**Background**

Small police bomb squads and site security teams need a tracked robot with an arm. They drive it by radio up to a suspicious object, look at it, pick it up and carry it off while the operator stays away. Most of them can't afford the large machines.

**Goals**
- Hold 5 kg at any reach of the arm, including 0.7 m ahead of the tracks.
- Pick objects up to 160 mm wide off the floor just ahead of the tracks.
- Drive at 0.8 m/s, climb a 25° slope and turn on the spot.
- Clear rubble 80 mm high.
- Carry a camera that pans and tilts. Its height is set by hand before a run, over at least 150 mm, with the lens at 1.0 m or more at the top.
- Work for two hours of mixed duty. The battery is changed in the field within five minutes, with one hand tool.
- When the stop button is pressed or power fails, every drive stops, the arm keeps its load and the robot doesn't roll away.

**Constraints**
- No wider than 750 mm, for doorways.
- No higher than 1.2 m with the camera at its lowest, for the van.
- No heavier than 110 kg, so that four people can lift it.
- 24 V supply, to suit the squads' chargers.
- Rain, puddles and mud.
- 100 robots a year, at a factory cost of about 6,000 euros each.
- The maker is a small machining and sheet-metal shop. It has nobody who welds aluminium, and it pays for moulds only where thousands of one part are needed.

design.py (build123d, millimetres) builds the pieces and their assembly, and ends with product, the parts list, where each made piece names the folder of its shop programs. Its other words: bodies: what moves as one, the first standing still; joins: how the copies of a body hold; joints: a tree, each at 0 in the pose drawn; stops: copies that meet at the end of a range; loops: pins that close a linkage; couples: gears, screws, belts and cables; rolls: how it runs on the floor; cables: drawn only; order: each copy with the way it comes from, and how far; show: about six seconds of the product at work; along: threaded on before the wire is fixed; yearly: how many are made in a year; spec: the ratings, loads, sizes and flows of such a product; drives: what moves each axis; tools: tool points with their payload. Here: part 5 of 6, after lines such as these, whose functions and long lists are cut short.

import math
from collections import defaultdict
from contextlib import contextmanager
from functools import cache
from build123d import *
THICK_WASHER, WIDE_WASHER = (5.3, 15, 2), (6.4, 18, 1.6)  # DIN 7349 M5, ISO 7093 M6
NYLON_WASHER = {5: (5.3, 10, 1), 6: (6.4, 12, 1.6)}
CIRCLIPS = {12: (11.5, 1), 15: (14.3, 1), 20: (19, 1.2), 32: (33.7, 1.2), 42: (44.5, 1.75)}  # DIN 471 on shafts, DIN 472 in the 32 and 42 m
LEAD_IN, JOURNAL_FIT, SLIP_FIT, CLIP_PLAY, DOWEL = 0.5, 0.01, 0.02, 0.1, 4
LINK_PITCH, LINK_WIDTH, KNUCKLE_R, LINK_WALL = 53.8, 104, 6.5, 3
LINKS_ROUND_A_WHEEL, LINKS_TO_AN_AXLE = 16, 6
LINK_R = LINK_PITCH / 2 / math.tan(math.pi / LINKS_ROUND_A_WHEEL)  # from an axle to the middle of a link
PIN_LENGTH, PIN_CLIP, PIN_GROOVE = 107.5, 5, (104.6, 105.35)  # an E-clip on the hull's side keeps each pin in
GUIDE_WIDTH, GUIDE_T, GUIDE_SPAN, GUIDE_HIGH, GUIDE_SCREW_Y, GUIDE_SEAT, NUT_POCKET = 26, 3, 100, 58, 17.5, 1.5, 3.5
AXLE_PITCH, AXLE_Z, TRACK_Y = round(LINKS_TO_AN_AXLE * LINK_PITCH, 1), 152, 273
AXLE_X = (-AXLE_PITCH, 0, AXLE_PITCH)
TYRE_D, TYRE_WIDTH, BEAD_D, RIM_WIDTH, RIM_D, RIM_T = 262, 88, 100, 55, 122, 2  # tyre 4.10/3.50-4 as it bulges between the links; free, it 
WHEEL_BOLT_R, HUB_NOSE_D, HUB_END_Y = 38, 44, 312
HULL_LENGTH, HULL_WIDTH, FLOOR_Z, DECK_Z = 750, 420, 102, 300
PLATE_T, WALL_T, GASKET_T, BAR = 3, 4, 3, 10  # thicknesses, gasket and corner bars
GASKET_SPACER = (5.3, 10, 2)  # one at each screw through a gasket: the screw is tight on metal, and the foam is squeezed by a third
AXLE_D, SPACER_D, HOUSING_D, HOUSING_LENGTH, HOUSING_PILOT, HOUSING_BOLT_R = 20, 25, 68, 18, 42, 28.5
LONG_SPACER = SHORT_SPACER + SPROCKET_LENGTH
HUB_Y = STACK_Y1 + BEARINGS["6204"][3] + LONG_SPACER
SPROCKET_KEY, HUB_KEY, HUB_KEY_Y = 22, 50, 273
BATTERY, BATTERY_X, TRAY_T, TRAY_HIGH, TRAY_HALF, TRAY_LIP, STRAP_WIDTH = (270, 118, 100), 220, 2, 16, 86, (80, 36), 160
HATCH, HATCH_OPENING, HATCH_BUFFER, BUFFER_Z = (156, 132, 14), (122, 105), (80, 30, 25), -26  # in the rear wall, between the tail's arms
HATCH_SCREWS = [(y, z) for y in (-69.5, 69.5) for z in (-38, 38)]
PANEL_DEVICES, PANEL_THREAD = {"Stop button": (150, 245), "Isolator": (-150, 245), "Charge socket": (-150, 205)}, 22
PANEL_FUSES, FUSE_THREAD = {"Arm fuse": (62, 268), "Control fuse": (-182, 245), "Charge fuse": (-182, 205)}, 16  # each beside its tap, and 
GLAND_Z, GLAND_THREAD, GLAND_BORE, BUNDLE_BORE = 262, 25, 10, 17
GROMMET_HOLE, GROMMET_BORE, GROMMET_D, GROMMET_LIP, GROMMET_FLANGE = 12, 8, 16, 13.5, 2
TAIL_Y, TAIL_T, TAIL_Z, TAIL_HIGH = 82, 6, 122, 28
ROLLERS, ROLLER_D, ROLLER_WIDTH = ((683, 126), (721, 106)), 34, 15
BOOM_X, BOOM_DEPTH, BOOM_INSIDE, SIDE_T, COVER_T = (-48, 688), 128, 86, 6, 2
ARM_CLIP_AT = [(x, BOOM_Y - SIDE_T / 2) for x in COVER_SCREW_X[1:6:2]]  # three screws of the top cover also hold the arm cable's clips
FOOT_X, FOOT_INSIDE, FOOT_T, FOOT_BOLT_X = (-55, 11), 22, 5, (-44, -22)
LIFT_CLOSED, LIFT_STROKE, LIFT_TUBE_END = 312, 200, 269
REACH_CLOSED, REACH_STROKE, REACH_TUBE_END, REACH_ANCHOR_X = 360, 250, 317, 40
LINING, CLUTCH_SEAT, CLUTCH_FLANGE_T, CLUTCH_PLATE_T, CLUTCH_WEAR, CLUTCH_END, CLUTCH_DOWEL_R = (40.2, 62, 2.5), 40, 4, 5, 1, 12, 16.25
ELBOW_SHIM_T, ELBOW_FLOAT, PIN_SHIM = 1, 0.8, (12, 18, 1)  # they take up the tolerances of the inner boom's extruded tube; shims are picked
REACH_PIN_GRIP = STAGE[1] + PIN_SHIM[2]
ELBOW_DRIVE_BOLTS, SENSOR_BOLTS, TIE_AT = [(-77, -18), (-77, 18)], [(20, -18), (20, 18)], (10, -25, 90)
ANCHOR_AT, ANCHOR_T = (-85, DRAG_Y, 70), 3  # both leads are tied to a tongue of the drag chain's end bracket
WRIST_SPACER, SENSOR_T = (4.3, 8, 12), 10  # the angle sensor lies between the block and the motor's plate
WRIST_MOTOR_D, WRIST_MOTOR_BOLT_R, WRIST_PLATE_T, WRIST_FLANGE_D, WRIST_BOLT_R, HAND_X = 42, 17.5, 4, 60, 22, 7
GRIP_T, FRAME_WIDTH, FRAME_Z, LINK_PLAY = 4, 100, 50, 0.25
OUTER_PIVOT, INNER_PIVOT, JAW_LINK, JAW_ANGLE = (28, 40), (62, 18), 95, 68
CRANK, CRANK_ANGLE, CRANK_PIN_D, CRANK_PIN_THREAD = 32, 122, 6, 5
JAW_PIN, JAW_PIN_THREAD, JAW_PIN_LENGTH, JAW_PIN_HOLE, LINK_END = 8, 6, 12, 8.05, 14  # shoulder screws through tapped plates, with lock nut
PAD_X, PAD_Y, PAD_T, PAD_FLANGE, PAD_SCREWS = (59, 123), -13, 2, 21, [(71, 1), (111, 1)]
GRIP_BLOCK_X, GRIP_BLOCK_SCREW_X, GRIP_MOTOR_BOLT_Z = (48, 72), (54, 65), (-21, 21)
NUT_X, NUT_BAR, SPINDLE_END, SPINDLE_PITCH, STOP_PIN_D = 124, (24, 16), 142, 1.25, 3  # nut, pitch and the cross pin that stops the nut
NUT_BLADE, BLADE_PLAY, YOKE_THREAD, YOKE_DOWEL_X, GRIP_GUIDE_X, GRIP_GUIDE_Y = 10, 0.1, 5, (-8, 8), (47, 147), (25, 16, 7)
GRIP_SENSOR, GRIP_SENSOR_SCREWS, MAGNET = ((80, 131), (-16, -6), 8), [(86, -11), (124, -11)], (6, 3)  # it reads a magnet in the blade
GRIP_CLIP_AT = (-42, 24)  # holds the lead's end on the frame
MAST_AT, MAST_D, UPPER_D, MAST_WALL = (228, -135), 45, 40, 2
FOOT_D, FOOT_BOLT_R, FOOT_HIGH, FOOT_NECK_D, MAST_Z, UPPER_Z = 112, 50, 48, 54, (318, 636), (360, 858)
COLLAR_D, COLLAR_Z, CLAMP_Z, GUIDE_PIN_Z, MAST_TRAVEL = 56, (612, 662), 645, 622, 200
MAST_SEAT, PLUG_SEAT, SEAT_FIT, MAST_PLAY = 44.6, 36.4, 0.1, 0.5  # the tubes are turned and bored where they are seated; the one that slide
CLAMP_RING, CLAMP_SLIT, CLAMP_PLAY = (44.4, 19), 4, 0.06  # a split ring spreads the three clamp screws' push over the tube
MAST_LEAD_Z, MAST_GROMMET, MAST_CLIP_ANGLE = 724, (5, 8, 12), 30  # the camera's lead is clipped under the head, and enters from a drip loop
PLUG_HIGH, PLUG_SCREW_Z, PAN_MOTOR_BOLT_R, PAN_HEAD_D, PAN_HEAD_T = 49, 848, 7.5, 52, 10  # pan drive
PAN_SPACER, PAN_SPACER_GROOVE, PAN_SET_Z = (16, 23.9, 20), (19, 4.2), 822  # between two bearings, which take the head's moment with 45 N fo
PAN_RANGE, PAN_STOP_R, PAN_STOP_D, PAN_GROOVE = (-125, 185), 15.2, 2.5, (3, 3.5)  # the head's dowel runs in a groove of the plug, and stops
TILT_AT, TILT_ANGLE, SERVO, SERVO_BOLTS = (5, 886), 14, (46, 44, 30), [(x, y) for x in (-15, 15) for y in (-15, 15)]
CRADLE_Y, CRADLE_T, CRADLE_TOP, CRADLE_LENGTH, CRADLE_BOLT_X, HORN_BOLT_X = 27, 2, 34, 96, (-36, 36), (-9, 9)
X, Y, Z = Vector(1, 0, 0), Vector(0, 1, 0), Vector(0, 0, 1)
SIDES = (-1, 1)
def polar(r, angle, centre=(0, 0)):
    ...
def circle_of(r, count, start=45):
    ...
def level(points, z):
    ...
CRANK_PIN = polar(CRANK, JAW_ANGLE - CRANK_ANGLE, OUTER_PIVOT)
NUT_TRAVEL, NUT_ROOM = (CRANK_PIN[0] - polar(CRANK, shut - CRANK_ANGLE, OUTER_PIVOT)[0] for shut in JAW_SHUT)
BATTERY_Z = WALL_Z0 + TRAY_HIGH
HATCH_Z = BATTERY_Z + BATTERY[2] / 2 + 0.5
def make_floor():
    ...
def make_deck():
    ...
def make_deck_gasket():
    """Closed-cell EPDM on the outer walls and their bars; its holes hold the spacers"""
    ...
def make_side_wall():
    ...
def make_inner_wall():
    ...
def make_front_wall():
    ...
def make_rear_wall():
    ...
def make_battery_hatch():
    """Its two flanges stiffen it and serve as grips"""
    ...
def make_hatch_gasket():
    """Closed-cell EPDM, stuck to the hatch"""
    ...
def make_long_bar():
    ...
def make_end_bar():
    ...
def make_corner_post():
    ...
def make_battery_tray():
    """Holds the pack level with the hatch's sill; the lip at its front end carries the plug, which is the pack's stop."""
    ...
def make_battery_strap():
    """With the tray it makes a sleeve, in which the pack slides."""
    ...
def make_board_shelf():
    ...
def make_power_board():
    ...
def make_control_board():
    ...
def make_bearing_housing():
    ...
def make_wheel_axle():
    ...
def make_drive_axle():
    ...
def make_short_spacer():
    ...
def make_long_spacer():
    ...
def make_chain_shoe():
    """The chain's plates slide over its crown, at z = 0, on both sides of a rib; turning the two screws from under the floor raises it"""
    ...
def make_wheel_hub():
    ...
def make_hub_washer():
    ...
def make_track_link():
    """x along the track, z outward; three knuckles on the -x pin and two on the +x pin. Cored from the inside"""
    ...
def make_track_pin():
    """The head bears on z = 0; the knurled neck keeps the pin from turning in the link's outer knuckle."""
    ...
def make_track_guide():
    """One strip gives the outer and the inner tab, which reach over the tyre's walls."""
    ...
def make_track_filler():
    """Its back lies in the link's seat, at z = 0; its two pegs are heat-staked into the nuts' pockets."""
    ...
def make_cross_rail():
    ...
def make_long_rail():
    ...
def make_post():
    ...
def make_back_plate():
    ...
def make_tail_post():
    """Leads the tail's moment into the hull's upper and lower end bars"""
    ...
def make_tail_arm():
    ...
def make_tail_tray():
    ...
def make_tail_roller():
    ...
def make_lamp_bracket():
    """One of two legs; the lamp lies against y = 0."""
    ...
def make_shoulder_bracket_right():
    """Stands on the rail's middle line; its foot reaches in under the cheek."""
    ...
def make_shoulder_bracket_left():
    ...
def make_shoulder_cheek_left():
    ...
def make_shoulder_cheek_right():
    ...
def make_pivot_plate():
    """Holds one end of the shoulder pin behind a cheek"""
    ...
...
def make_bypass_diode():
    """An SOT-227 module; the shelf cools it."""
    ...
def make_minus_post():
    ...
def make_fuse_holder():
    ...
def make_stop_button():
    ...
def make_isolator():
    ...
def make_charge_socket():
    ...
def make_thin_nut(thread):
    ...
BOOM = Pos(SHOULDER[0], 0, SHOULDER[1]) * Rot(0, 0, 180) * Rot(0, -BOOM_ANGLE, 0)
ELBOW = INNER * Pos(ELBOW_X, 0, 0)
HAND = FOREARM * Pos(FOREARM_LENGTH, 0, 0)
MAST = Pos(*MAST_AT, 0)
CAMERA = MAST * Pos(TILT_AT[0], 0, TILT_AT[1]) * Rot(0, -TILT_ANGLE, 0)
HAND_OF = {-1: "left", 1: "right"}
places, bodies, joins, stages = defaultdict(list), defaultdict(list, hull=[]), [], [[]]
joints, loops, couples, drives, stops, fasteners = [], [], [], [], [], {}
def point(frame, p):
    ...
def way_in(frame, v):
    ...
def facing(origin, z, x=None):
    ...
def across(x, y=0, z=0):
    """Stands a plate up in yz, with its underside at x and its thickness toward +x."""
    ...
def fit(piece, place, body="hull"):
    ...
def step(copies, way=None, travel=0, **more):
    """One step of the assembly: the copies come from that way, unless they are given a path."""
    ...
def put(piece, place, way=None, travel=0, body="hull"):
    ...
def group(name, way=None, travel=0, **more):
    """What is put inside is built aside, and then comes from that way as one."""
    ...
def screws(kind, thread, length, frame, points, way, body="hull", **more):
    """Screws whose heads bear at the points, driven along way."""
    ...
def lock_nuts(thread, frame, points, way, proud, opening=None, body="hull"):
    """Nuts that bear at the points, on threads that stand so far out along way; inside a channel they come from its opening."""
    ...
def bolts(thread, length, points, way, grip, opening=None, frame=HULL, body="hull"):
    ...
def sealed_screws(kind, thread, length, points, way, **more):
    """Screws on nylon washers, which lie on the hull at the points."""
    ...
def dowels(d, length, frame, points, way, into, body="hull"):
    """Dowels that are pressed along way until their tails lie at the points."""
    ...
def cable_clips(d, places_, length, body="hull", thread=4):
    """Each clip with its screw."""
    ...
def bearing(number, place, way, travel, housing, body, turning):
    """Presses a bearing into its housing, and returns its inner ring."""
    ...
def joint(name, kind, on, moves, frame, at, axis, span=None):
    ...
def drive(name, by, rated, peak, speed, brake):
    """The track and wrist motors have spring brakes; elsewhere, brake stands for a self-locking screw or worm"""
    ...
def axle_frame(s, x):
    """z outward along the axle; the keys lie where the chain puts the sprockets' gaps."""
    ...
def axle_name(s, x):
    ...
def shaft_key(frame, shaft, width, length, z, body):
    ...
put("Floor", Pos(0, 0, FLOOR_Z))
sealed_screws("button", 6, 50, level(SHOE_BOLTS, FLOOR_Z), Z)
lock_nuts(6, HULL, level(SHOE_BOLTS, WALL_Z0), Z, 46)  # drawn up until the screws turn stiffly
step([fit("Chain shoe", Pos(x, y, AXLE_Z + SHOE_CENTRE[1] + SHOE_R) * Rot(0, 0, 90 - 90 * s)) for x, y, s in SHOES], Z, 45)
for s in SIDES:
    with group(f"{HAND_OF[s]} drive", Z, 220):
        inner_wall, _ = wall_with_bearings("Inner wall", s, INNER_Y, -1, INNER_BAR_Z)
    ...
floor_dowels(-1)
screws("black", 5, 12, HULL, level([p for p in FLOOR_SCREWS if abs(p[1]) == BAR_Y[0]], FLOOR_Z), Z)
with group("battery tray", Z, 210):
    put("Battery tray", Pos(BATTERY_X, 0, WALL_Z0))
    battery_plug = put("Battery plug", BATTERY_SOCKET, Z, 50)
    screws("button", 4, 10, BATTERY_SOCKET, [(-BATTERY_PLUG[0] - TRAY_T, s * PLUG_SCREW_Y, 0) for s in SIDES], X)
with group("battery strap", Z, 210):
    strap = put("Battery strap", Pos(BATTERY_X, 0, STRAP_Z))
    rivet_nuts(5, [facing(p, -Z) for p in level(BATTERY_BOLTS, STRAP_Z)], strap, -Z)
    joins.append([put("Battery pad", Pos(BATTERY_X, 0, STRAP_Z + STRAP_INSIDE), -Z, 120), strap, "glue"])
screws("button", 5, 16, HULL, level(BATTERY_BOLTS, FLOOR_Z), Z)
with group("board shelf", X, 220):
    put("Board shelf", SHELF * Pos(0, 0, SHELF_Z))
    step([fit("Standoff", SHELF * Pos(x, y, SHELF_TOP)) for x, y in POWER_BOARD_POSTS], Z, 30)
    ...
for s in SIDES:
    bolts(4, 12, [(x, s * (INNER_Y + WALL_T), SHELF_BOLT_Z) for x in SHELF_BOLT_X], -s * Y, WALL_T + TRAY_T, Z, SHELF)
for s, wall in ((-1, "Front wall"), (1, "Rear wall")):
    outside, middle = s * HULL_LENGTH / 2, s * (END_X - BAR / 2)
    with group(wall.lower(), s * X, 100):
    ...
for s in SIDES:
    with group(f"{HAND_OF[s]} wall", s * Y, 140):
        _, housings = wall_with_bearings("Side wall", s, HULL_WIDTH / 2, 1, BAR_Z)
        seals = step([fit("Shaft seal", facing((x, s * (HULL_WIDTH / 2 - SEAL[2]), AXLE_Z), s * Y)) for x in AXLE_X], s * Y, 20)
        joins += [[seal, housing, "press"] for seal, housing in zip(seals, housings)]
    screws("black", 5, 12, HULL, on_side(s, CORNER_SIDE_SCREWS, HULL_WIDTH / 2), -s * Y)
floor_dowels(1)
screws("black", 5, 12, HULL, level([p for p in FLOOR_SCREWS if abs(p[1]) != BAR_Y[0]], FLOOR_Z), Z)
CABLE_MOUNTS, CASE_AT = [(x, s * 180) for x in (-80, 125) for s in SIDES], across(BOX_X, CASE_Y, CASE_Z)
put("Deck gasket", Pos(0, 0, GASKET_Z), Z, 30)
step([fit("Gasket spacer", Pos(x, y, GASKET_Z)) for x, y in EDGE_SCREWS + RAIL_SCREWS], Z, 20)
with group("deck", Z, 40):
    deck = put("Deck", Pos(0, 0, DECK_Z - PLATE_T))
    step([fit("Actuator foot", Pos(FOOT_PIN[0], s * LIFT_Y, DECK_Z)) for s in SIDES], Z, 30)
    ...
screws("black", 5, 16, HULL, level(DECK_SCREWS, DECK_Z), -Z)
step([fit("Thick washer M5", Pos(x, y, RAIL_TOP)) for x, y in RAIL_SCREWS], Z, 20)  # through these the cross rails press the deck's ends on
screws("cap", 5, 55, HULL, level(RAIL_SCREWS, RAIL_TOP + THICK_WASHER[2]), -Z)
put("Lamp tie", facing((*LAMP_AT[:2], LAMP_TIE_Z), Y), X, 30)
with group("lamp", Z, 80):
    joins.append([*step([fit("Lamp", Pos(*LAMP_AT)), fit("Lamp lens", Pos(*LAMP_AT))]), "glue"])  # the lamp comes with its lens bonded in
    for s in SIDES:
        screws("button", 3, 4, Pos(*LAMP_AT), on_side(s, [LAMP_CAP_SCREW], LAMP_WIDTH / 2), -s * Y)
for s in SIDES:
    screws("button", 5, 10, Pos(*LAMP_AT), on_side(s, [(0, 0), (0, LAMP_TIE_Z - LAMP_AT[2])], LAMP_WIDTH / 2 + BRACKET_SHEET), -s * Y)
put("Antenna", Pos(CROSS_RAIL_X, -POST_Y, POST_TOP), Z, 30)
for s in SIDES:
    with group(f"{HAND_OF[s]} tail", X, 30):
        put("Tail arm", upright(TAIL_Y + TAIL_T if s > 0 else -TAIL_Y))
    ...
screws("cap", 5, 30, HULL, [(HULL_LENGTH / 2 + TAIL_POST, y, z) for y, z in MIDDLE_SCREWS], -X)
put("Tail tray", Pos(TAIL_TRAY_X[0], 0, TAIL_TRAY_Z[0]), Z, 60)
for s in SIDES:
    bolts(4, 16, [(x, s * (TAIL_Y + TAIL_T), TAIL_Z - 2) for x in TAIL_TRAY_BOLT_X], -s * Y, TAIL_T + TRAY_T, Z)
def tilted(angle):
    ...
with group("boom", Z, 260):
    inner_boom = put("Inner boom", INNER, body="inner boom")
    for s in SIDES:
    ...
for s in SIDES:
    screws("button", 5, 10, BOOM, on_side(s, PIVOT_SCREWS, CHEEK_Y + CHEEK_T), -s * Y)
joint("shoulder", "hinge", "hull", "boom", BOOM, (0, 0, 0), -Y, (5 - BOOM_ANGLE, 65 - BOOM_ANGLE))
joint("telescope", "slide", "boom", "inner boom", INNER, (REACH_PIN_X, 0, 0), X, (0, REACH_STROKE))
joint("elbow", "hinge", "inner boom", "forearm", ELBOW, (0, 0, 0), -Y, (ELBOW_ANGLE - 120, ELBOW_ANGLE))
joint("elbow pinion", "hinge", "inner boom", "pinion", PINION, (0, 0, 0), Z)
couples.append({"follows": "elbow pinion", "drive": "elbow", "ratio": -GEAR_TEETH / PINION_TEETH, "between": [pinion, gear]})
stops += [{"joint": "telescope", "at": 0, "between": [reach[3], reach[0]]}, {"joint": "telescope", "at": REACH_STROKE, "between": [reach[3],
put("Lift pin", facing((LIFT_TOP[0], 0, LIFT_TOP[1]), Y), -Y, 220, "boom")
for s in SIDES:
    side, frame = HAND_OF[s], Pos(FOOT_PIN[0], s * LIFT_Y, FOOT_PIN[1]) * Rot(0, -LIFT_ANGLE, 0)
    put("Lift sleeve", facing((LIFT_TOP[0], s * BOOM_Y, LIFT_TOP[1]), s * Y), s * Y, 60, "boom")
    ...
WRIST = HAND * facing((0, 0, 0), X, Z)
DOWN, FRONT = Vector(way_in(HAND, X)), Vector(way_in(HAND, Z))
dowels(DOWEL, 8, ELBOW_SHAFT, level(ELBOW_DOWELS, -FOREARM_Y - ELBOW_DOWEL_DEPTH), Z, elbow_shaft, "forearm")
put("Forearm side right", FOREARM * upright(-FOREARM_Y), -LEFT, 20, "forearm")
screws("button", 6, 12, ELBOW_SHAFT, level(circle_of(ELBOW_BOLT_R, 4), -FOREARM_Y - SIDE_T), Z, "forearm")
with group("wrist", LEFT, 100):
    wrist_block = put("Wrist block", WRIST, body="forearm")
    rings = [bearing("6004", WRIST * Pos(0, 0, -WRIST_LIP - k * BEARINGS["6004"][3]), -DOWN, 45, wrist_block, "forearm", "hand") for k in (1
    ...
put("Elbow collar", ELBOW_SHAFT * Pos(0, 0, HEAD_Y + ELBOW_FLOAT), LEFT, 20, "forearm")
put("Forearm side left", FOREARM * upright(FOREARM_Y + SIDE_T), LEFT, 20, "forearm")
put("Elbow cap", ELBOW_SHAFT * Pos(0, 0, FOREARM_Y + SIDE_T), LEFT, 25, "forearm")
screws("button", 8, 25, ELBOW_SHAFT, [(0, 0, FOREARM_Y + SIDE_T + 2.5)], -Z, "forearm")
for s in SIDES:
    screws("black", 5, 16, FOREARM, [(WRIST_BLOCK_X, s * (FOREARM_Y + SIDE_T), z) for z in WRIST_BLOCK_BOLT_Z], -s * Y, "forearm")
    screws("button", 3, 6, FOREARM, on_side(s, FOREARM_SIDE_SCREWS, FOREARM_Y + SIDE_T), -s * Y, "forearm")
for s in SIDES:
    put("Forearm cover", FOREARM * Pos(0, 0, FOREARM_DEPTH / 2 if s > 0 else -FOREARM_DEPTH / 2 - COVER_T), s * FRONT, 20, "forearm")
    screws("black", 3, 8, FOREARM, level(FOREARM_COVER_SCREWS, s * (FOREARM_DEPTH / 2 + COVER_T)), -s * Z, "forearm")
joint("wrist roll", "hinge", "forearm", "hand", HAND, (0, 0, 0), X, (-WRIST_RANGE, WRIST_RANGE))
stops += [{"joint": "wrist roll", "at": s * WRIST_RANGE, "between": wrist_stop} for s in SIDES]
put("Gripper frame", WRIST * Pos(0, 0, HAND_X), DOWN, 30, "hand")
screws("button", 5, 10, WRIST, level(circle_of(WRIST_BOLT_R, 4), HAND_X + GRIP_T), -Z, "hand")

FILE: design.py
with group("grip drive", DOWN, 80):
    grip_motor = step([fit("Grip gearmotor", HAND, "hand"), fit("Grip gearmotor output", WRIST * Pos(0, 0, GRIP_BLOCK_X[0]), "spindle")])
    spindle = put("Grip spindle", WRIST, DOWN, 25, "spindle")
    screws("set", 4, 4, WRIST, [(7.5, 0, SPINDLE_SET_X)], -X, "spindle")
    with group("spindle block", DOWN, 100):
        spindle_block = put("Spindle block", WRIST * Pos(0, 0, GRIP_BLOCK_X[0]), body="hand")
        joins.append([bearing("6201", WRIST * Pos(0, 0, GRIP_BEARING_X), -DOWN, 35, spindle_block, "hand", "spindle"), spindle, "press"])
        joins.append([put("Circlip 32", WRIST * Pos(0, 0, GRIP_BEARING_X - CIRCLIPS[32][1]), -DOWN, 20, "hand"), spindle_block, "snap"])
    joins.append([put("Circlip 12", WRIST * Pos(0, 0, SPINDLE_CLIP_X), DOWN, 80, "spindle"), spindle, "snap"])
    screws("sunk", 4, 30, HAND, [(GRIP_BLOCK_X[1], 0, z) for z in GRIP_MOTOR_BOLT_Z], -X, "hand")
    with group("grip nut", DOWN, 40):
        nut = put("Grip nut", HAND * Pos(NUT_X, 0, 0), body="nut")
        joins.append([put("Magnet", HAND * facing((NUT_X, -NUT_BLADE / 2, MAGNET_Z), Y), way_in(HAND, -Y), 15, "nut"), nut, "glue"])
        for f in SIDES:
            dowels(DOWEL, 12, HAND, [(NUT_X + x, 0, f * (YOKE_Z + GRIP_T)) for x in YOKE_DOWEL_X], -f * Z, nut, "nut")
    stop_pin = dowels(STOP_PIN_D, 16, WRIST, [(0, -8, STOP_PIN_X)], Y, spindle, "spindle")[0]
    GRIP_GUIDE = HAND * Pos(0, 0, GRIP_GUIDE_Z)
    with group("front grip guide", FRONT, 40):
        put("Grip guide", GRIP_GUIDE, body="hand")
        put("Grip sensor", GRIP_GUIDE, -FRONT, 20, "hand")
        screws("button", 3, 12, GRIP_GUIDE, level(GRIP_SENSOR_SCREWS, -GRIP_SENSOR[2]), Z, "hand")
    put("Grip guide", HAND * Rot(180, 0, 0) * Pos(0, 0, GRIP_GUIDE_Z), -FRONT, 30, "hand")
for s in SIDES:
    screws("button", 4, 16, HAND, [(x, 0, s * FRAME_Z) for x in GRIP_BLOCK_SCREW_X], -s * Z, "hand")
pads = []
for s in SIDES:
    frame, jaw = HAND * Rot(0 if s > 0 else 180, 0, 0), f"{HAND_OF[-s]} jaw"
    elbows = [polar(JAW_LINK, JAW_ANGLE, pivot) for pivot in (OUTER_PIVOT, INNER_PIVOT)]
    finger = frame * Pos(*elbows[1], 0)
    with group(jaw, DOWN, 60):
        pad_at = finger * TOE_IN * facing((sum(PAD_X) / 2, PAD_Y, 0), Y, X)
        pad = put("Jaw pad", pad_at, body=jaw)
        pads.append(put("Jaw facing", pad_at, way_in(pad_at, -Z), 20, jaw))
        joins.append([pads[-1], pad, "glue"])
        for f in SIDES:
            put("Finger", finger * Pos(0, 0, FRAME_Z - GRIP_T if f > 0 else -FRAME_Z), way_in(frame, f * Z), 20, jaw)
            bolts(4, 12, level(PAD_SCREWS, f * FRAME_Z), -f * Z, GRIP_T + PAD_T, Y, finger * TOE_IN, jaw)
    for f in SIDES:
        face, out = "front" if f * s > 0 else "back", way_in(frame, f * Z)
        low = FRAME_Z + LINK_PLAY if f > 0 else -FRAME_Z - LINK_PLAY - GRIP_T
        for piece, pivot, far in zip(("Jaw crank", "Jaw link"), (OUTER_PIVOT, INNER_PIVOT), elbows):
            name = f"{HAND_OF[-s]} {face} {piece[4:]}"
            put(piece, frame * Pos(*pivot, low) * Rot(0, 0, JAW_ANGLE), out, 20, name)
            for at, body in ((pivot, "hand"), (far, jaw)):
                pin, plates = ("Long jaw pin", 2 * GRIP_T) if at == INNER_PIVOT else ("Jaw pin", GRIP_T)  # the long ones clamp the guides too
                put(pin, frame * facing((*at, f * FRAME_Z), f * Z), out, 25, body)
                lock_nuts(JAW_PIN_THREAD, frame, [(*at, f * (FRAME_Z - plates))], -f * Z, JAW_PIN_LENGTH - GRIP_T, Y, body)
            joint(name, "hinge", "hand", name, frame, (*pivot, f * (FRAME_Z + 1.5)), Z)
            if piece == "Jaw crank" and face == "front":
                joint(jaw, "hinge", name, jaw, frame, (*far, f * (FRAME_Z + 1.5)), Z)
            else:
                loops.append({"between": [name, jaw], "at": point(frame, (*far, f * (FRAME_Z + 1.5))), "axis": way_in(frame, Z)})
for f in SIDES:
    yoke = put("Grip yoke", HAND * Pos(NUT_X, 0, YOKE_Z if f > 0 else -YOKE_Z - GRIP_T), f * FRONT, 20, "nut")
    screws("button", YOKE_THREAD, 12, HAND, [(NUT_X, 0, f * (YOKE_Z + GRIP_T))], -f * Z, "nut")
    for s in SIDES:
        crank, at = f"{HAND_OF[-s]} {'front' if f > 0 else 'back'} crank", (CRANK_PIN[0], s * CRANK_PIN[1], f * (YOKE_Z - LINK_PLAY))
        put("Crank pin", HAND * facing(at, f * Z), f * FRONT, 15, crank)
        loops.append({"between": ["nut", crank], "type": "slot", "at": point(HAND, Vector(at) + f * 1.5 * Z), "axis": way_in(HAND, Z), "along": way_in(HAND, Y)})
joint("grip", "slide", "hand", "nut", HAND, (NUT_X, 0, 0), -X, (0, NUT_TRAVEL))
joint("grip spindle", "hinge", "hand", "spindle", HAND, (GRIP_BEARING_X, 0, 0), X)
couples.append({"follows": "grip spindle", "drive": "grip", "ratio": 360 / SPINDLE_PITCH, "between": [spindle, nut]})
stops += [{"joint": "grip", "at": 0, "between": [nut, stop_pin]}, {"joint": "grip", "at": round(NUT_TRAVEL, 3), "between": pads}]
drive("grip", grip_motor, 1400, 1800, 3.3, True)

# ---- 7. Mast and camera
lower_mast = put("Lower mast", MAST, Z, 60)
for s in SIDES:
    screws("set", 4, 5, MAST, [(s * (MAST_SEAT / 2 + 5), 0, FOOT_SET_Z)], -s * X)
clamp_ring = put("Clamp ring", MAST * Pos(0, 0, MAST_Z[1]) * Rot(0, 0, 90), Z, 20)
joins.append([put("Mast collar", MAST, Z, 60), lower_mast, "glue"])
with group("camera mast", Z, 330):
    pan_motor = step([fit("Pan gearmotor", MAST * Pos(0, 0, PLUG_Z), "mast"), fit("Pan gearmotor output", MAST * Pos(0, 0, PLUG_Z), "pan head")])
    plug = put("Pan plug", MAST, Z, 30, "mast")
    screws("cap", 3, 8, MAST, [(0, s * PAN_MOTOR_BOLT_R, PLUG_Z + 3) for s in SIDES], -Z, "mast")
    with group("pan head", Z, 55):
        pan_head = put("Pan head", MAST, body="pan head")
        pan_stop = dowels(PAN_STOP_D, 12, MAST, [(-PAN_STOP_R, 0, PAN_TOP - 2)], -Z, pan_head, "pan head")[0]
        tilt_motor = step([fit("Tilt servo", MAST, "pan head"), fit("Tilt servo horn", CAMERA, "camera")], Z, 20)
        screws("sunk", 3, 16, MAST, level(SERVO_BOLTS, PLUG_TOP + 1), Z, "pan head")
        for z in PAN_BEARING_Z:  # pressed onto the head; the outer rings slide into the plug, in retaining compound
            outer, inner = step([fit("Bearing 6802 outer ring", MAST * Pos(0, 0, z), "mast"), fit("Bearing 6802 inner ring", MAST * Pos(0, 0, z), "pan head")], -Z, 50)
            joins += [[inner, pan_head, "press"], [outer, plug, "glue"]]
            if z > PAN_SPACER_Z:
                put("Pan spacer", MAST * Pos(0, 0, PAN_SPACER_Z), -Z, 50, "mast")
        joins.append([put("Circlip 15", MAST * Pos(0, 0, PAN_BEARING_Z[1] - CIRCLIPS[15][1]), -Z, 25, "pan head"), pan_head, "snap"])
    screws("set", 3, 5, MAST, [(7.5, 0, PAN_SET_Z)], -X, "pan head")
    upper_mast = put("Upper mast", MAST, -Z, 140, "mast")
    joins.append([put("Mast grommet", MAST * Pos(0, 0, MAST_LEAD_Z), Y, 15, "mast"), upper_mast, "snap"])
    screws("button", 4, 10, MAST, [(0, -UPPER_D / 2, PLUG_SCREW_Z)], Y, "mast")
    MAST_CLIP = MAST * facing((0, UPPER_D / 2, PLUG_SCREW_Z), Y, tilted(90 + MAST_CLIP_ANGLE))
    cable_clips(5, [MAST_CLIP], 12, "mast")
    with group("camera", way_in(CAMERA, Z), 60):
        step([fit(f"Camera {part}", CAMERA, "camera") for part in ("housing", "hood", "window", "module")])
        put("Camera cradle", CAMERA * Pos(0, 0, CRADLE_TOP) * Rot(180, 0, 0), way_in(CAMERA, -Z), 20, "camera")
        screws("black", 5, 10, CAMERA, [(x, 0, CRADLE_TOP - CRADLE_T) for x in CRADLE_BOLT_X], Z, "camera")
    for s in SIDES:
        screws("button", 5, 10, CAMERA, [(0, s * (CRADLE_Y + CRADLE_T), 0)], -s * Y, "camera")
    screws("black", 3, 6, CAMERA, [(x, CRADLE_Y + CRADLE_T, 0) for x in HORN_BOLT_X], -Y, "camera")
for way in CLAMP_WAYS:
    screws("button", 5, 8, MAST, [way * (CLAMP_RING[0] / 2 + 8) + Z * CLAMP_Z], -way)
guide_screw = screws("black", 5, 10, MAST, [(0, COLLAR_D / 2, GUIDE_PIN_Z)], -Y)[0]
joint("mast height", "slide", "hull", "mast", MAST, (0, 0, CLAMP_Z), Z, (0, MAST_TRAVEL))
joints[-1]["holds_by"] = [clamp_ring, upper_mast]
stops += [{"joint": "mast height", "at": at, "between": [guide_screw, upper_mast]} for at in (0, MAST_TRAVEL)]
joint("camera pan", "hinge", "mast", "pan head", MAST, (0, 0, PLUG_TOP), Z, PAN_RANGE)
stops += [{"joint": "camera pan", "at": at, "between": [pan_stop, plug]} for at in PAN_RANGE]
# Between 5 and 55 degrees of pan the controller doesn't tilt the camera above the level, so that its tail passes the antenna at any mast height.
# It also keeps camera and boom apart, taking the mast as lowest: with the boom above 50 degrees the camera stays within 5 degrees of the level,
# unless it looks within 10 degrees of straight ahead, and the boom waits at 50 until it does. The pan finds its zero with the camera level, where it clears the boom at any angle
joint("camera tilt", "hinge", "pan head", "camera", CAMERA, (0, 0, 0), Y, (TILT_ANGLE - 45, TILT_ANGLE + 45))
drive("camera pan", pan_motor, 1.5, 2.5, 30, False)
drive("camera tilt", tilt_motor, 2, 4, 30, True)

# ---- 8. Wheels, and the tracks round them
wheels = []

for s in SIDES:
    for x in AXLE_X:
        frame, body = axle_frame(s, x), axle_name(s, x)
        put("Long spacer", frame * Pos(0, 0, HUB_Y - LONG_SPACER), s * Y, 130, body)
        shaft_key(frame, AXLE_D, 6, HUB_KEY, HUB_KEY_Y, body)
        put("Wheel hub", frame, s * Y, 90, body)
        put("Hub washer", frame * Pos(0, 0, HUB_END_Y), s * Y, 20, body)
        screws("cap", 8, 25, frame, [(0, 0, HUB_END_Y + 3)], -Z, body)
        tyre, _ = step([fit(piece, frame * Pos(0, 0, TRACK_Y), body) for piece in ("Tyre", "Wheel rim")], s * Y, 110)
        wheels += [] if x else [[body, tyre]]
        screws("cap", 6, 12, frame, level(circle_of(WHEEL_BOLT_R, 4), TRACK_Y + RIM_T), -Z, body)

STRAIGHT = [k * LINK_PITCH - AXLE_PITCH for k in range(2 * LINKS_TO_AN_AXLE + 1)]
WRAP = [k * 360 / LINKS_ROUND_A_WHEEL for k in range(1, LINKS_ROUND_A_WHEEL // 2)]
TRACK = [(x, 0) for x in STRAIGHT] + [(AXLE_PITCH, a) for a in WRAP] + [(-x, 180) for x in STRAIGHT] + [(-AXLE_PITCH, 180 + a) for a in WRAP]  # axle or run, and angle


def link_place(s, k):
    x, angle = TRACK[k]
    return Pos(x, s * TRACK_Y, AXLE_Z) * Rot(0, angle, 0) * Pos(0, 0, LINK_R)


def pin_place(s, k):
    return link_place(s, k) * facing((-LINK_PITCH / 2, s * LINK_WIDTH / 2, 0), s * Y, -Z)


links = {}
for s in SIDES:
    for k in range(1, len(TRACK), 2):
        frame, spots = link_place(s, k), [(0, side * GUIDE_SCREW_Y) for side in SIDES]
        out = Vector(way_in(frame, Z))
        with group(f"{HAND_OF[s]} guide link {k}", out, 70):
            links[s, k] = put("Track link", frame)
            put("Track guide", frame * Pos(0, 0, GUIDE_SEAT - KNUCKLE_R) * Rot(180, 0, 0), -out, 20)
            screws("sunk", 4, 16, frame, level(spots, GUIDE_SEAT - KNUCKLE_R - GUIDE_T), Z)
            step([fit("Guide nut", frame * Pos(*p)) for p in level(spots, KNUCKLE_R - NUT_POCKET)], out, 20)
for s in SIDES:
    for k in range(0, len(TRACK), 2):
        frame = link_place(s, k)
        with group(f"{HAND_OF[s]} plain link {k}", way_in(frame, Z), 30):
            links[s, k] = put("Track link", frame)
            joins.append([put("Track filler", frame * Pos(0, 0, GUIDE_SEAT - KNUCKLE_R), way_in(frame, -Z), 25), links[s, k], "stake"])
for s in SIDES:
    pins = step([fit("Track pin", pin_place(s, k)) for k in range(len(TRACK))], s * Y, 115)
    joins += [[pin, links[s, k], "press"] for k, pin in enumerate(pins)]
    for angle in sorted({a for _, a in TRACK}):
        row = [k for k in range(len(TRACK)) if TRACK[k][1] == angle]
        clips = step([fit("E-clip 5", pin_place(s, k) * Pos(0, 0, -PIN_GROOVE[1])) for k in row], way_in(Rot(0, angle, 0), Z), 20)
        joins += [[clip, pins[k], "snap"] for k, clip in zip(row, clips)]

# ---- 9. Once the leads are plugged in: their ties and clips, the case's lid, and the battery, which slides through its hatch onto its plug
step([fit("Cable tie", ELBOW * facing(TIE_AT, X, Z), "inner boom")], in_place="tied")
joins.append([step([fit("Anchor tie", ELBOW * facing(ANCHOR_AT, X, Z), "inner boom")], in_place="tied")[0], chain_end, "tie"])
GRIP_CLIP = HAND * facing((HAND_X + GRIP_T, *GRIP_CLIP_AT), X, Z)
cable_clips(8, [GRIP_CLIP], 6, "hand")
ARM_CLIPS = [BOOM * facing(at, Z, Y) for at in level(ARM_CLIP_AT, BOOM_DEPTH / 2 + COVER_T)]
cable_clips(9, ARM_CLIPS, 10, "boom", 3)
lid = step([fit("Case lid", CASE_AT)] + [fit("Latch pin", CASE_AT * facing((LATCH_PIN[0], y, LATCH_PIN[1]), Y)) for y in LATCH_Y], X, 50)[0]
joins.append([lid, case, "snap"])  # the lid is hinged and has two latches
HATCH_AT = across(HULL_LENGTH / 2, 0, HATCH_Z)
joins.append([put("Battery", Pos(BATTERY_X, 0, BATTERY_Z), X, BATTERY[0] + 30), battery_plug, "press"])
HATCH_WAY = [[45, 0, 0], [0, 0, 45], [340, 0, 0]]  # off the wall, up from between the tail's arms, and away
with group("battery hatch", path=HATCH_WAY):
    hatch = put("Battery hatch", HATCH_AT * Pos(0, 0, GASKET_SPACER[2]))
    joins += [[put(piece, place, -X, 40), hatch, "glue"] for piece, place in (("Hatch gasket", HATCH_AT), ("Hatch buffer", HATCH_AT * Pos(0, BUFFER_Z, GASKET_SPACER[2])))]
    step([fit("Gasket spacer", HATCH_AT * Pos(*at)) for at in HATCH_SCREWS], -X, 10)
sealed_screws("button", 5, 12, [(HULL_LENGTH / 2 + GASKET_SPACER[2] + TRAY_T, y, HATCH_Z + z) for y, z in HATCH_SCREWS], -X, path=HATCH_WAY)

if __name__ == "__main__":
    assembly = Compound(children=[
        *[at * make_floor() for at in places["Floor"]],  # Floor
        *[at * make_washer(*NYLON_WASHER[6]) for at in places["Nylon washer M6"]],  # Nylon washer M6
        *[at * make_chain_shoe() for at in places["Chain shoe"]],  # Chain shoe
        *[at * make_inner_wall() for at in places["Inner wall"]],  # Inner wall
        *[at * make_grommet(WALL_T, GROMMET_LIP) for at in places["Wall grommet"]],  # Wall grommet
        *[at * make_cable_clip(6) for at in places["Cable clip 6"]],  # Cable clip 6
        *[at * make_long_bar() for at in places["Long bar"]],  # Long bar
        *[at * make_bearing_housing() for at in places["Bearing housing"]],  # Bearing housing
        *[at * make_outer_ring("6204") for at in places["Bearing 6204 outer ring"]],  # Bearing 6204 outer ring
        *[at * make_inner_ring("6204") for at in places["Bearing 6204 inner ring"]],  # Bearing 6204 inner ring
        *[at * make_wheel_axle() for at in places["Wheel axle"]],  # Wheel axle
        *[at * make_drive_axle() for at in places["Drive axle"]],  # Drive axle
        *[at * make_key(6, 28) for at in places["Key 6x6x28"]],  # Key 6x6x28
        *[at * make_drive_case() for at in places["Drive gearmotor"]],  # Drive gearmotor
        *[at * make_drive_output() for at in places["Drive gearmotor output"]],  # Drive gearmotor output
        *[at * make_short_spacer() for at in places["Short spacer"]],  # Short spacer
        *[at * make_key(6, 22) for at in places["Key 6x6x22"]],  # Key 6x6x22
        *[at * make_sprocket() for at in places["Sprocket"]],  # Sprocket
        *[at * make_long_spacer() for at in places["Long spacer"]],  # Long spacer
        *[at * make_roller_chain() for at in places["Roller chain"]],  # Roller chain
        *[at * make_battery_tray() for at in places["Battery tray"]],  # Battery tray
        *[at * make_battery_strap() for at in places["Battery strap"]],  # Battery strap
        *[at * make_rivet_nut(5) for at in places["Rivet nut M5"]],  # Rivet nut M5
        *[at * make_battery_pad() for at in places["Battery pad"]],  # Battery pad
        *[at * make_board_shelf() for at in places["Board shelf"]],  # Board shelf
        *[at * make_standoff() for at in places["Standoff"]],  # Standoff
        *[at * make_power_board() for at in places["Power board"]],  # Power board
        *[at * make_contactor() for at in places["Contactor"]],  # Contactor
        *[at * make_bypass_diode() for at in places["Bypass diode"]],  # Bypass diode
        *[at * make_minus_post() for at in places["Minus post"]],  # Minus post
        *[at * make_lock_nut(4) for at in places["Lock nut M4"]],  # Lock nut M4
        *[at * make_front_wall() for at in places["Front wall"]],  # Front wall
        *[at * make_end_bar() for at in places["End bar"]],  # End bar
        *[at * make_corner_post() for at in places["Corner post"]],  # Corner post
        *[at * make_amplifier() for at in places["Drive amplifier"]],  # Drive amplifier
        *[at * make_rear_wall() for at in places["Rear wall"]],  # Rear wall
        *[at * make_clinch_nut() for at in places["Clinch nut"]],  # Clinch nut
        *[at * make_tail_post() for at in places["Tail post"]],  # Tail post
        *[at * make_stop_button() for at in places["Stop button"]],  # Stop button
        *[at * make_isolator() for at in places["Isolator"]],  # Isolator
        *[at * make_charge_socket() for at in places["Charge socket"]],  # Charge socket
        *[at * make_fuse_holder() for at in places["Arm fuse"]],  # Arm fuse
        *[at * make_fuse_holder() for at in places["Control fuse"]],  # Control fuse
        *[at * make_fuse_holder() for at in places["Charge fuse"]],  # Charge fuse
        *[at * make_gland(GLAND_BORE) for at in places["Cable gland"]],  # Cable gland
        *[at * make_thin_nut(PANEL_THREAD) for at in places["Panel nut"]],  # Panel nut
        *[at * make_thin_nut(FUSE_THREAD) for at in places["Fuse nut"]],  # Fuse nut
        *[at * make_thin_nut(GLAND_THREAD) for at in places["Gland nut"]],  # Gland nut
        *[at * make_side_wall() for at in places["Side wall"]],  # Side wall
        *[at * make_shaft_seal() for at in places["Shaft seal"]],  # Shaft seal
        *[at * make_deck_gasket() for at in places["Deck gasket"]],  # Deck gasket
        *[at * make_washer(*GASKET_SPACER) for at in places["Gasket spacer"]],  # Gasket spacer
        *[at * make_deck() for at in places["Deck"]],  # Deck
        *[at * make_actuator_foot() for at in places["Actuator foot"]],  # Actuator foot
        *[at * make_lock_nut(6) for at in places["Lock nut M6"]],  # Lock nut M6
        *[at * make_mast_foot() for at in places["Mast foot"]],  # Mast foot
        *[at * make_lock_nut(5) for at in places["Lock nut M5"]],  # Lock nut M5
        *[at * make_lamp_bracket() for at in places["Lamp bracket"]],  # Lamp bracket
        *[at * make_cable_mount() for at in places["Cable mount"]],  # Cable mount
        *[at * make_long_rail() for at in places["Long rail"]],  # Long rail
        *[at * make_slot_nut() for at in places["Slot nut"]],  # Slot nut
        *[at * make_cross_rail() for at in places["Cross rail"]],  # Cross rail
        *[at * make_post() for at in places["Post"]],  # Post
        *[at * make_corner_bracket() for at in places["Corner bracket"]],  # Corner bracket
        *[at * make_back_plate() for at in places["Back plate"]],  # Back plate
        *[at * make_case_base() for at in places["Case base"]],  # Case base
        *[at * make_gland(BUNDLE_BORE) for at in places["Bundle gland"]],  # Bundle gland
        *[at * make_control_board() for at in places["Control board"]],  # Control board
        *[at * make_receiver() for at in places["Radio receiver"]],  # Radio receiver
        *[at * make_video_box() for at in places["Video transmitter"]],  # Video transmitter
        *[at * make_shoulder_bracket_left() for at in places["Shoulder bracket left"]],  # Shoulder bracket left
        *[at * make_shoulder_cheek_left() for at in places["Shoulder cheek left"]],  # Shoulder cheek left
        *[at * make_shoulder_bracket_right() for at in places["Shoulder bracket right"]],  # Shoulder bracket right
        *[at * make_shoulder_cheek_right() for at in places["Shoulder cheek right"]],  # Shoulder cheek right
        *[at * make_washer(*THICK_WASHER) for at in places["Thick washer M5"]],  # Thick washer M5
        *[at * make_lamp_tie() for at in places["Lamp tie"]],  # Lamp tie
        *[at * make_lamp_body() for at in places["Lamp"]],  # Lamp
        *[at * make_lamp_lens() for at in places["Lamp lens"]],  # Lamp lens
        *[at * make_antenna() for at in places["Antenna"]],  # Antenna
        *[at * make_tail_arm() for at in places["Tail arm"]],  # Tail arm
        *[at * make_tail_roller() for at in places["Tail roller"]],  # Tail roller
        *[at * make_shoulder_screw(8, ROLLER_WIDTH + 1, 6, TAIL_T) for at in places["Roller pin"]],  # Roller pin
        *[at * make_tail_tray() for at in places["Tail tray"]],  # Tail tray
        *[at * make_inner_boom() for at in places["Inner boom"]],  # Inner boom
        *[at * make_rivet_nut(4) for at in places["Rivet nut M4"]],  # Rivet nut M4
        *[at * make_elbow_drive_case() for at in places["Elbow gearmotor"]],  # Elbow gearmotor
        *[at * make_elbow_drive_output() for at in places["Elbow gearmotor output"]],  # Elbow gearmotor output
        *[at * make_elbow_pinion() for at in places["Elbow pinion"]],  # Elbow pinion
        *[at * make_elbow_mount() for at in places["Elbow mount"]],  # Elbow mount
        *[at * make_elbow_shim() for at in places["Elbow shim"]],  # Elbow shim
        *[at * make_elbow_cheek_right() for at in places["Elbow cheek right"]],  # Elbow cheek right
        *[at * make_outer_ring("6002") for at in places["Bearing 6002 outer ring"]],  # Bearing 6002 outer ring
        *[at * make_inner_ring("6002") for at in places["Bearing 6002 inner ring"]],  # Bearing 6002 inner ring
        *[at * make_elbow_shaft() for at in places["Elbow shaft"]],  # Elbow shaft
        *[at * make_key(5, 40) for at in places["Key 5x5x40"]],  # Key 5x5x40
        *[at * make_clutch_hub() for at in places["Clutch hub"]],  # Clutch hub
        *[at * make_washer(*LINING) for at in places["Clutch lining"]],  # Clutch lining
        *[at * make_elbow_gear() for at in places["Elbow gear"]],  # Elbow gear
        *[at * make_clutch_plate() for at in places["Clutch plate"]],  # Clutch plate
        *[at * make_disc_spring() for at in places["Disc spring"]],  # Disc spring
        *[at * make_clutch_nut() for at in places["Clutch nut"]],  # Clutch nut
        *[at * make_elbow_sleeve() for at in places["Elbow sleeve"]],  # Elbow sleeve
        *[at * make_sensor_case() for at in places["Elbow sensor"]],  # Elbow sensor
        *[at * make_sensor_rotor() for at in places["Elbow sensor rotor"]],  # Elbow sensor rotor
        *[at * make_elbow_cheek_left() for at in places["Elbow cheek left"]],  # Elbow cheek left
        *[at * make_elbow_hood() for at in places["Elbow hood"]],  # Elbow hood
        *[at * make_grommet(COVER_T) for at in places["Grommet"]],  # Grommet
        *[at * make_elbow_pan() for at in places["Elbow pan"]],  # Elbow pan
        *[at * make_actuator_body() for at in places["Reach actuator body"]],  # Reach actuator body
        *[at * make_actuator_tube(REACH_TUBE_END) for at in places["Reach actuator tube"]],  # Reach actuator tube
        *[at * make_actuator_cap(REACH_TUBE_END) for at in places["Reach actuator cap"]],  # Reach actuator cap
        *[at * make_actuator_rod(REACH_CLOSED) for at in places["Reach actuator rod"]],  # Reach actuator rod
        *[at * make_washer(*PIN_SHIM) for at in places["Pin shim"]],  # Pin shim
        *[at * make_clevis_pin(REACH_PIN_GRIP) for at in places["Reach pin"]],  # Reach pin
        *[at * make_e_clip(9) for at in places["E-clip 9"]],  # E-clip 9
        *[at * make_slide_channel() for at in places["Slide channel"]],  # Slide channel
        *[at * make_slide_runner() for at in places["Slide runner"]],  # Slide runner
        *[at * make_stud() for at in places["Stud M4x15"]],  # Stud M4x15
        *[at * make_anchor_pin() for at in places["Anchor pin"]],  # Anchor pin
        *[at * make_anchor_sleeve() for at in places["Anchor sleeve"]],  # Anchor sleeve
        *[at * make_boom_side() for at in places["Boom side"]],  # Boom side
        *[at * make_shoulder_bush() for at in places["Shoulder bush"]],  # Shoulder bush
        *[at * make_boom_spacer() for at in places["Boom spacer"]],  # Boom spacer
        *[at * make_upper_wear_pad() for at in places["Upper wear pad"]],  # Upper wear pad
        *[at * make_boom_top() for at in places["Boom top"]],  # Boom top
        *[at * make_drag_chain_loop() for at in places["Drag chain"]],  # Drag chain
        *[at * make_drag_chain_end() for at in places["Drag chain end"]],  # Drag chain end
        *[at * make_boom_bottom() for at in places["Boom bottom"]],  # Boom bottom
        *[at * make_lower_wear_pad() for at in places["Lower wear pad"]],  # Lower wear pad
        *[at * make_boom_end() for at in places["Boom end"]],  # Boom end
        *[at * make_shoulder_pin() for at in places["Shoulder pin"]],  # Shoulder pin
        *[at * make_pivot_plate() for at in places["Pivot plate"]],  # Pivot plate
        *[at * make_actuator_body() for at in places["Lift actuator body"]],  # Lift actuator body
        *[at * make_actuator_tube(LIFT_TUBE_END) for at in places["Lift actuator tube"]],  # Lift actuator tube
        *[at * make_actuator_cap(LIFT_TUBE_END) for at in places["Lift actuator cap"]],  # Lift actuator cap
        *[at * make_actuator_rod(LIFT_CLOSED) for at in places["Lift actuator rod"]],  # Lift actuator rod
        *[at * make_clevis_pin(FOOT_INSIDE + 2 * FOOT_T) for at in places["Foot pin"]],  # Foot pin
        *[at * make_lift_sleeve() for at in places["Lift sleeve"]],  # Lift sleeve
        *[at * make_lift_pin() for at in places["Lift pin"]],  # Lift pin
        *[at * make_washer(*WIDE_WASHER) for at in places["Wide washer M6"]],  # Wide washer M6
        *[at * make_elbow_collar() for at in places["Elbow collar"]],  # Elbow collar
        *[at * make_wrist_block() for at in places["Wrist block"]],  # Wrist block
        *[at * make_outer_ring("6004") for at in places["Bearing 6004 outer ring"]],  # Bearing 6004 outer ring
        *[at * make_inner_ring("6004") for at in places["Bearing 6004 inner ring"]],  # Bearing 6004 inner ring
        *[at * make_wrist_flange() for at in places["Wrist flange"]],  # Wrist flange
        *[at * make_shaft_circlip(20) for at in places["Circlip 20"]],  # Circlip 20
        *[at * make_bore_circlip(42) for at in places["Circlip 42"]],  # Circlip 42
        *[at * make_washer(*WRIST_SPACER) for at in places["Wrist spacer"]],  # Wrist spacer
        *[at * make_wrist_drive_case() for at in places["Wrist gearmotor"]],  # Wrist gearmotor
        *[at * make_wrist_drive_output() for at in places["Wrist gearmotor output"]],  # Wrist gearmotor output
        *[at * make_wrist_motor_plate() for at in places["Wrist motor plate"]],  # Wrist motor plate
        *[at * make_sensor_case() for at in places["Wrist sensor"]],  # Wrist sensor
        *[at * make_sensor_rotor() for at in places["Wrist sensor rotor"]],  # Wrist sensor rotor
        *[at * make_forearm_side_right() for at in places["Forearm side right"]],  # Forearm side right
        *[at * make_forearm_side_left() for at in places["Forearm side left"]],  # Forearm side left
        *[at * make_forearm_cover() for at in places["Forearm cover"]],  # Forearm cover
        *[at * make_elbow_cap() for at in places["Elbow cap"]],  # Elbow cap
        *[at * make_gripper_frame() for at in places["Gripper frame"]],  # Gripper frame
        *[at * make_grip_drive_case() for at in places["Grip gearmotor"]],  # Grip gearmotor
        *[at * make_grip_drive_output() for at in places["Grip gearmotor output"]],  # Grip gearmotor output
        *[at * make_grip_spindle() for at in places["Grip spindle"]],  # Grip spindle
        *[at * make_spindle_block() for at in places["Spindle block"]],  # Spindle block
        *[at * make_outer_ring("6201") for at in places["Bearing 6201 outer ring"]],  # Bearing 6201 outer ring
        *[at * make_inner_ring("6201") for at in places["Bearing 6201 inner ring"]],  # Bearing 6201 inner ring
        *[at * make_bore_circlip(32) for at in places["Circlip 32"]],  # Circlip 32
        *[at * make_shaft_circlip(12) for at in places["Circlip 12"]],  # Circlip 12
        *[at * make_grip_nut() for at in places["Grip nut"]],  # Grip nut
        *[at * make_magnet() for at in places["Magnet"]],  # Magnet
        *[at * make_grip_guide() for at in places["Grip guide"]],  # Grip guide
        *[at * make_grip_sensor() for at in places["Grip sensor"]],  # Grip sensor
        *[at * make_jaw_pad() for at in places["Jaw pad"]],  # Jaw pad
        *[at * make_jaw_facing() for at in places["Jaw facing"]],  # Jaw facing
        *[at * make_finger() for at in places["Finger"]],  # Finger
        *[at * make_jaw_crank() for at in places["Jaw crank"]],  # Jaw crank
        *[at * make_shoulder_screw(JAW_PIN, GRIP_T + 2 * LINK_PLAY, JAW_PIN_THREAD, JAW_PIN_LENGTH) for at in places["Jaw pin"]],  # Jaw pin
        *[at * make_shoulder_screw(JAW_PIN, GRIP_T + 2 * LINK_PLAY, JAW_PIN_THREAD, JAW_PIN_LENGTH + GRIP_T) for at in places["Long jaw pin"]],  # Long jaw pin
        *[at * make_jaw_link() for at in places["Jaw link"]],  # Jaw link
        *[at * make_grip_yoke() for at in places["Grip yoke"]],  # Grip yoke
        *[at * make_shoulder_screw(CRANK_PIN_D, GRIP_T + 2 * LINK_PLAY, CRANK_PIN_THREAD, GRIP_T) for at in places["Crank pin"]],  # Crank pin
        *[at * make_lower_mast() for at in places["Lower mast"]],  # Lower mast
        *[at * make_clamp_ring() for at in places["Clamp ring"]],  # Clamp ring
        *[at * make_mast_collar() for at in places["Mast collar"]],  # Mast collar

        *[at * make_pan_drive_case() for at in places["Pan gearmotor"]],  # Pan gearmotor
        *[at * make_pan_drive_output() for at in places["Pan gearmotor output"]],  # Pan gearmotor output
        *[at * make_pan_plug() for at in places["Pan plug"]],  # Pan plug
        *[at * make_outer_ring("6802") for at in places["Bearing 6802 outer ring"]],  # Bearing 6802 outer ring
        *[at * make_inner_ring("6802") for at in places["Bearing 6802 inner ring"]],  # Bearing 6802 inner ring
        *[at * make_pan_head() for at in places["Pan head"]],  # Pan head
        *[at * make_pan_spacer() for at in places["Pan spacer"]],  # Pan spacer
        *[at * make_shaft_circlip(15) for at in places["Circlip 15"]],  # Circlip 15
        *[at * make_tilt_servo_case() for at in places["Tilt servo"]],  # Tilt servo
        *[at * make_tilt_servo_horn() for at in places["Tilt servo horn"]],  # Tilt servo horn
        *[at * make_upper_mast() for at in places["Upper mast"]],  # Upper mast
        *[at * make_mast_grommet() for at in places["Mast grommet"]],  # Mast grommet
        *[at * make_cable_clip(5) for at in places["Cable clip 5"]],  # Cable clip 5
        *[at * make_camera_housing() for at in places["Camera housing"]],  # Camera housing
        *[at * make_camera_hood() for at in places["Camera hood"]],  # Camera hood
        *[at * make_camera_window() for at in places["Camera window"]],  # Camera window
        *[at * make_camera_module() for at in places["Camera module"]],  # Camera module
        *[at * make_camera_cradle() for at in places["Camera cradle"]],  # Camera cradle
        *[at * make_key(6, 50) for at in places["Key 6x6x50"]],  # Key 6x6x50
        *[at * make_wheel_hub() for at in places["Wheel hub"]],  # Wheel hub
        *[at * make_hub_washer() for at in places["Hub washer"]],  # Hub washer
        *[at * make_tyre() for at in places["Tyre"]],  # Tyre
        *[at * make_wheel_rim() for at in places["Wheel rim"]],  # Wheel rim
        *[at * make_track_link() for at in places["Track link"]],  # Track link
        *[at * make_track_guide() for at in places["Track guide"]],  # Track guide
        *[at * make_track_filler() for at in places["Track filler"]],  # Track filler
        *[at * make_lock_nut(4) for at in places["Guide nut"]],  # Guide nut
        *[at * make_track_pin() for at in places["Track pin"]],  # Track pin
        *[at * make_e_clip(5) for at in places["E-clip 5"]],  # E-clip 5
        *[at * make_cable_tie() for at in places["Cable tie"]],  # Cable tie
        *[at * make_anchor_tie() for at in places["Anchor tie"]],  # Anchor tie
        *[at * make_cable_clip(8) for at in places["Cable clip 8"]],  # Cable clip 8
        *[at * make_cable_clip(9, 3) for at in places["Cable clip 9"]],  # Cable clip 9
        *[at * make_case_lid() for at in places["Case lid"]],  # Case lid
        *[at * make_latch_pin() for at in places["Latch pin"]],  # Latch pin
        *[at * make_battery() for at in places["Battery"]],  # Battery
        *[at * make_battery_plug() for at in places["Battery plug"]],  # Battery plug
        *[at * make_battery_hatch() for at in places["Battery hatch"]],  # Battery hatch
        *[at * make_hatch_gasket() for at in places["Hatch gasket"]],  # Hatch gasket
        *[at * make_hatch_buffer() for at in places["Hatch buffer"]],  # Hatch buffer
        *[at * make_washer(*NYLON_WASHER[5]) for at in places["Nylon washer M5"]],  # Nylon washer M5
        *[at * make_dowel(2.5, 12) for at in places["Dowel 2.5x12"]],  # Dowel 2.5x12
        *[at * make_dowel(3, 16) for at in places["Dowel 3x16"]],  # Dowel 3x16
        *[at * make_dowel(4, 8) for at in places["Dowel 4x8"]],  # Dowel 4x8
        *[at * make_dowel(4, 12) for at in places["Dowel 4x12"]],  # Dowel 4x12
        *[at * make_dowel(4, 20) for at in places["Dowel 4x20"]],  # Dowel 4x20
        *[at * make_dowel(6, 16) for at in places["Dowel 6x16"]],  # Dowel 6x16
        *[at * make_screw("ISO10642", 3, 10) for at in places["Countersunk screw M3x10"]],  # Countersunk screw M3x10
        *[at * make_screw("ISO10642", 3, 16) for at in places["Countersunk screw M3x16"]],  # Countersunk screw M3x16
        *[at * make_screw("ISO10642", 4, 16) for at in places["Countersunk screw M4x16"]],  # Countersunk screw M4x16
        *[at * make_screw("ISO10642", 4, 30) for at in places["Countersunk screw M4x30"]],  # Countersunk screw M4x30
        *[at * make_screw("ISO10642", 5, 16) for at in places["Countersunk screw M5x16"]],  # Countersunk screw M5x16
        *[at * make_screw("ISO10642", 5, 25) for at in places["Countersunk screw M5x25"]],  # Countersunk screw M5x25
        *[at * make_screw("ISO10642", 6, 12) for at in places["Countersunk screw M6x12"]],  # Countersunk screw M6x12
        *[at * make_screw("ISO4026", 3, 5) for at in places["Set screw M3x5"]],  # Set screw M3x5
        *[at * make_screw("ISO4026", 4, 4) for at in places["Set screw M4x4"]],  # Set screw M4x4
        *[at * make_screw("ISO4026", 4, 5) for at in places["Set screw M4x5"]],  # Set screw M4x5
        *[at * make_screw("ISO4762", 3, 8) for at in places["Cap screw M3x8"]],  # Cap screw M3x8
        *[at * make_screw("ISO4762", 4, 25) for at in places["Cap screw M4x25"]],  # Cap screw M4x25
        *[at * make_screw("ISO4762", 5, 30) for at in places["Cap screw M5x30"]],  # Cap screw M5x30
        *[at * make_screw("ISO4762", 5, 55) for at in places["Cap screw M5x55"]],  # Cap screw M5x55
        *[at * make_screw("ISO4762", 6, 12) for at in places["Cap screw M6x12"]],  # Cap screw M6x12
        *[at * make_screw("ISO4762", 6, 16) for at in places["Cap screw M6x16"]],  # Cap screw M6x16
        *[at * make_screw("ISO4762", 8, 20) for at in places["Cap screw M8x20"]],  # Cap screw M8x20
        *[at * make_screw("ISO4762", 8, 25) for at in places["Cap screw M8x25"]],  # Cap screw M8x25
        *[at * make_screw("ISO7380", 3, 4) for at in places["Button screw M3x4"]],  # Button screw M3x4
        *[at * make_screw("ISO7380", 3, 5) for at in places["Button screw M3x5"]],  # Button screw M3x5
        *[at * make_screw("ISO7380", 3, 6) for at in places["Black screw M3x6"]],  # Black screw M3x6
        *[at * make_screw("ISO7380", 3, 6) for at in places["Button screw M3x6"]],  # Button screw M3x6
        *[at * make_screw("ISO7380", 3, 8) for at in places["Black screw M3x8"]],  # Black screw M3x8
        *[at * make_screw("ISO7380", 3, 8) for at in places["Button screw M3x8"]],  # Button screw M3x8
        *[at * make_screw("ISO7380", 3, 10) for at in places["Button screw M3x10"]],  # Button screw M3x10
        *[at * make_screw("ISO7380", 3, 12) for at in places["Button screw M3x12"]],  # Button screw M3x12
        *[at * make_screw("ISO7380", 4, 6) for at in places["Button screw M4x6"]],  # Button screw M4x6
        *[at * make_screw("ISO7380", 4, 8) for at in places["Button screw M4x8"]],  # Button screw M4x8
        *[at * make_screw("ISO7380", 4, 10) for at in places["Black screw M4x10"]],  # Black screw M4x10
        *[at * make_screw("ISO7380", 4, 10) for at in places["Button screw M4x10"]],  # Button screw M4x10
        *[at * make_screw("ISO7380", 4, 12) for at in places["Black screw M4x12"]],  # Black screw M4x12
        *[at * make_screw("ISO7380", 4, 12) for at in places["Button screw M4x12"]],  # Button screw M4x12
        *[at * make_screw("ISO7380", 4, 16) for at in places["Button screw M4x16"]],  # Button screw M4x16
        *[at * make_screw("ISO7380", 5, 8) for at in places["Button screw M5x8"]],  # Button screw M5x8
        *[at * make_screw("ISO7380", 5, 10) for at in places["Black screw M5x10"]],  # Black screw M5x10
        *[at * make_screw("ISO7380", 5, 10) for at in places["Button screw M5x10"]],  # Button screw M5x10
        *[at * make_screw("ISO7380", 5, 12) for at in places["Black screw M5x12"]],  # Black screw M5x12
        *[at * make_screw("ISO7380", 5, 12) for at in places["Button screw M5x12"]],  # Button screw M5x12
        *[at * make_screw("ISO7380", 5, 16) for at in places["Black screw M5x16"]],  # Black screw M5x16
        *[at * make_screw("ISO7380", 5, 16) for at in places["Button screw M5x16"]],  # Button screw M5x16
        *[at * make_screw("ISO7380", 6, 12) for at in places["Button screw M6x12"]],  # Button screw M6x12
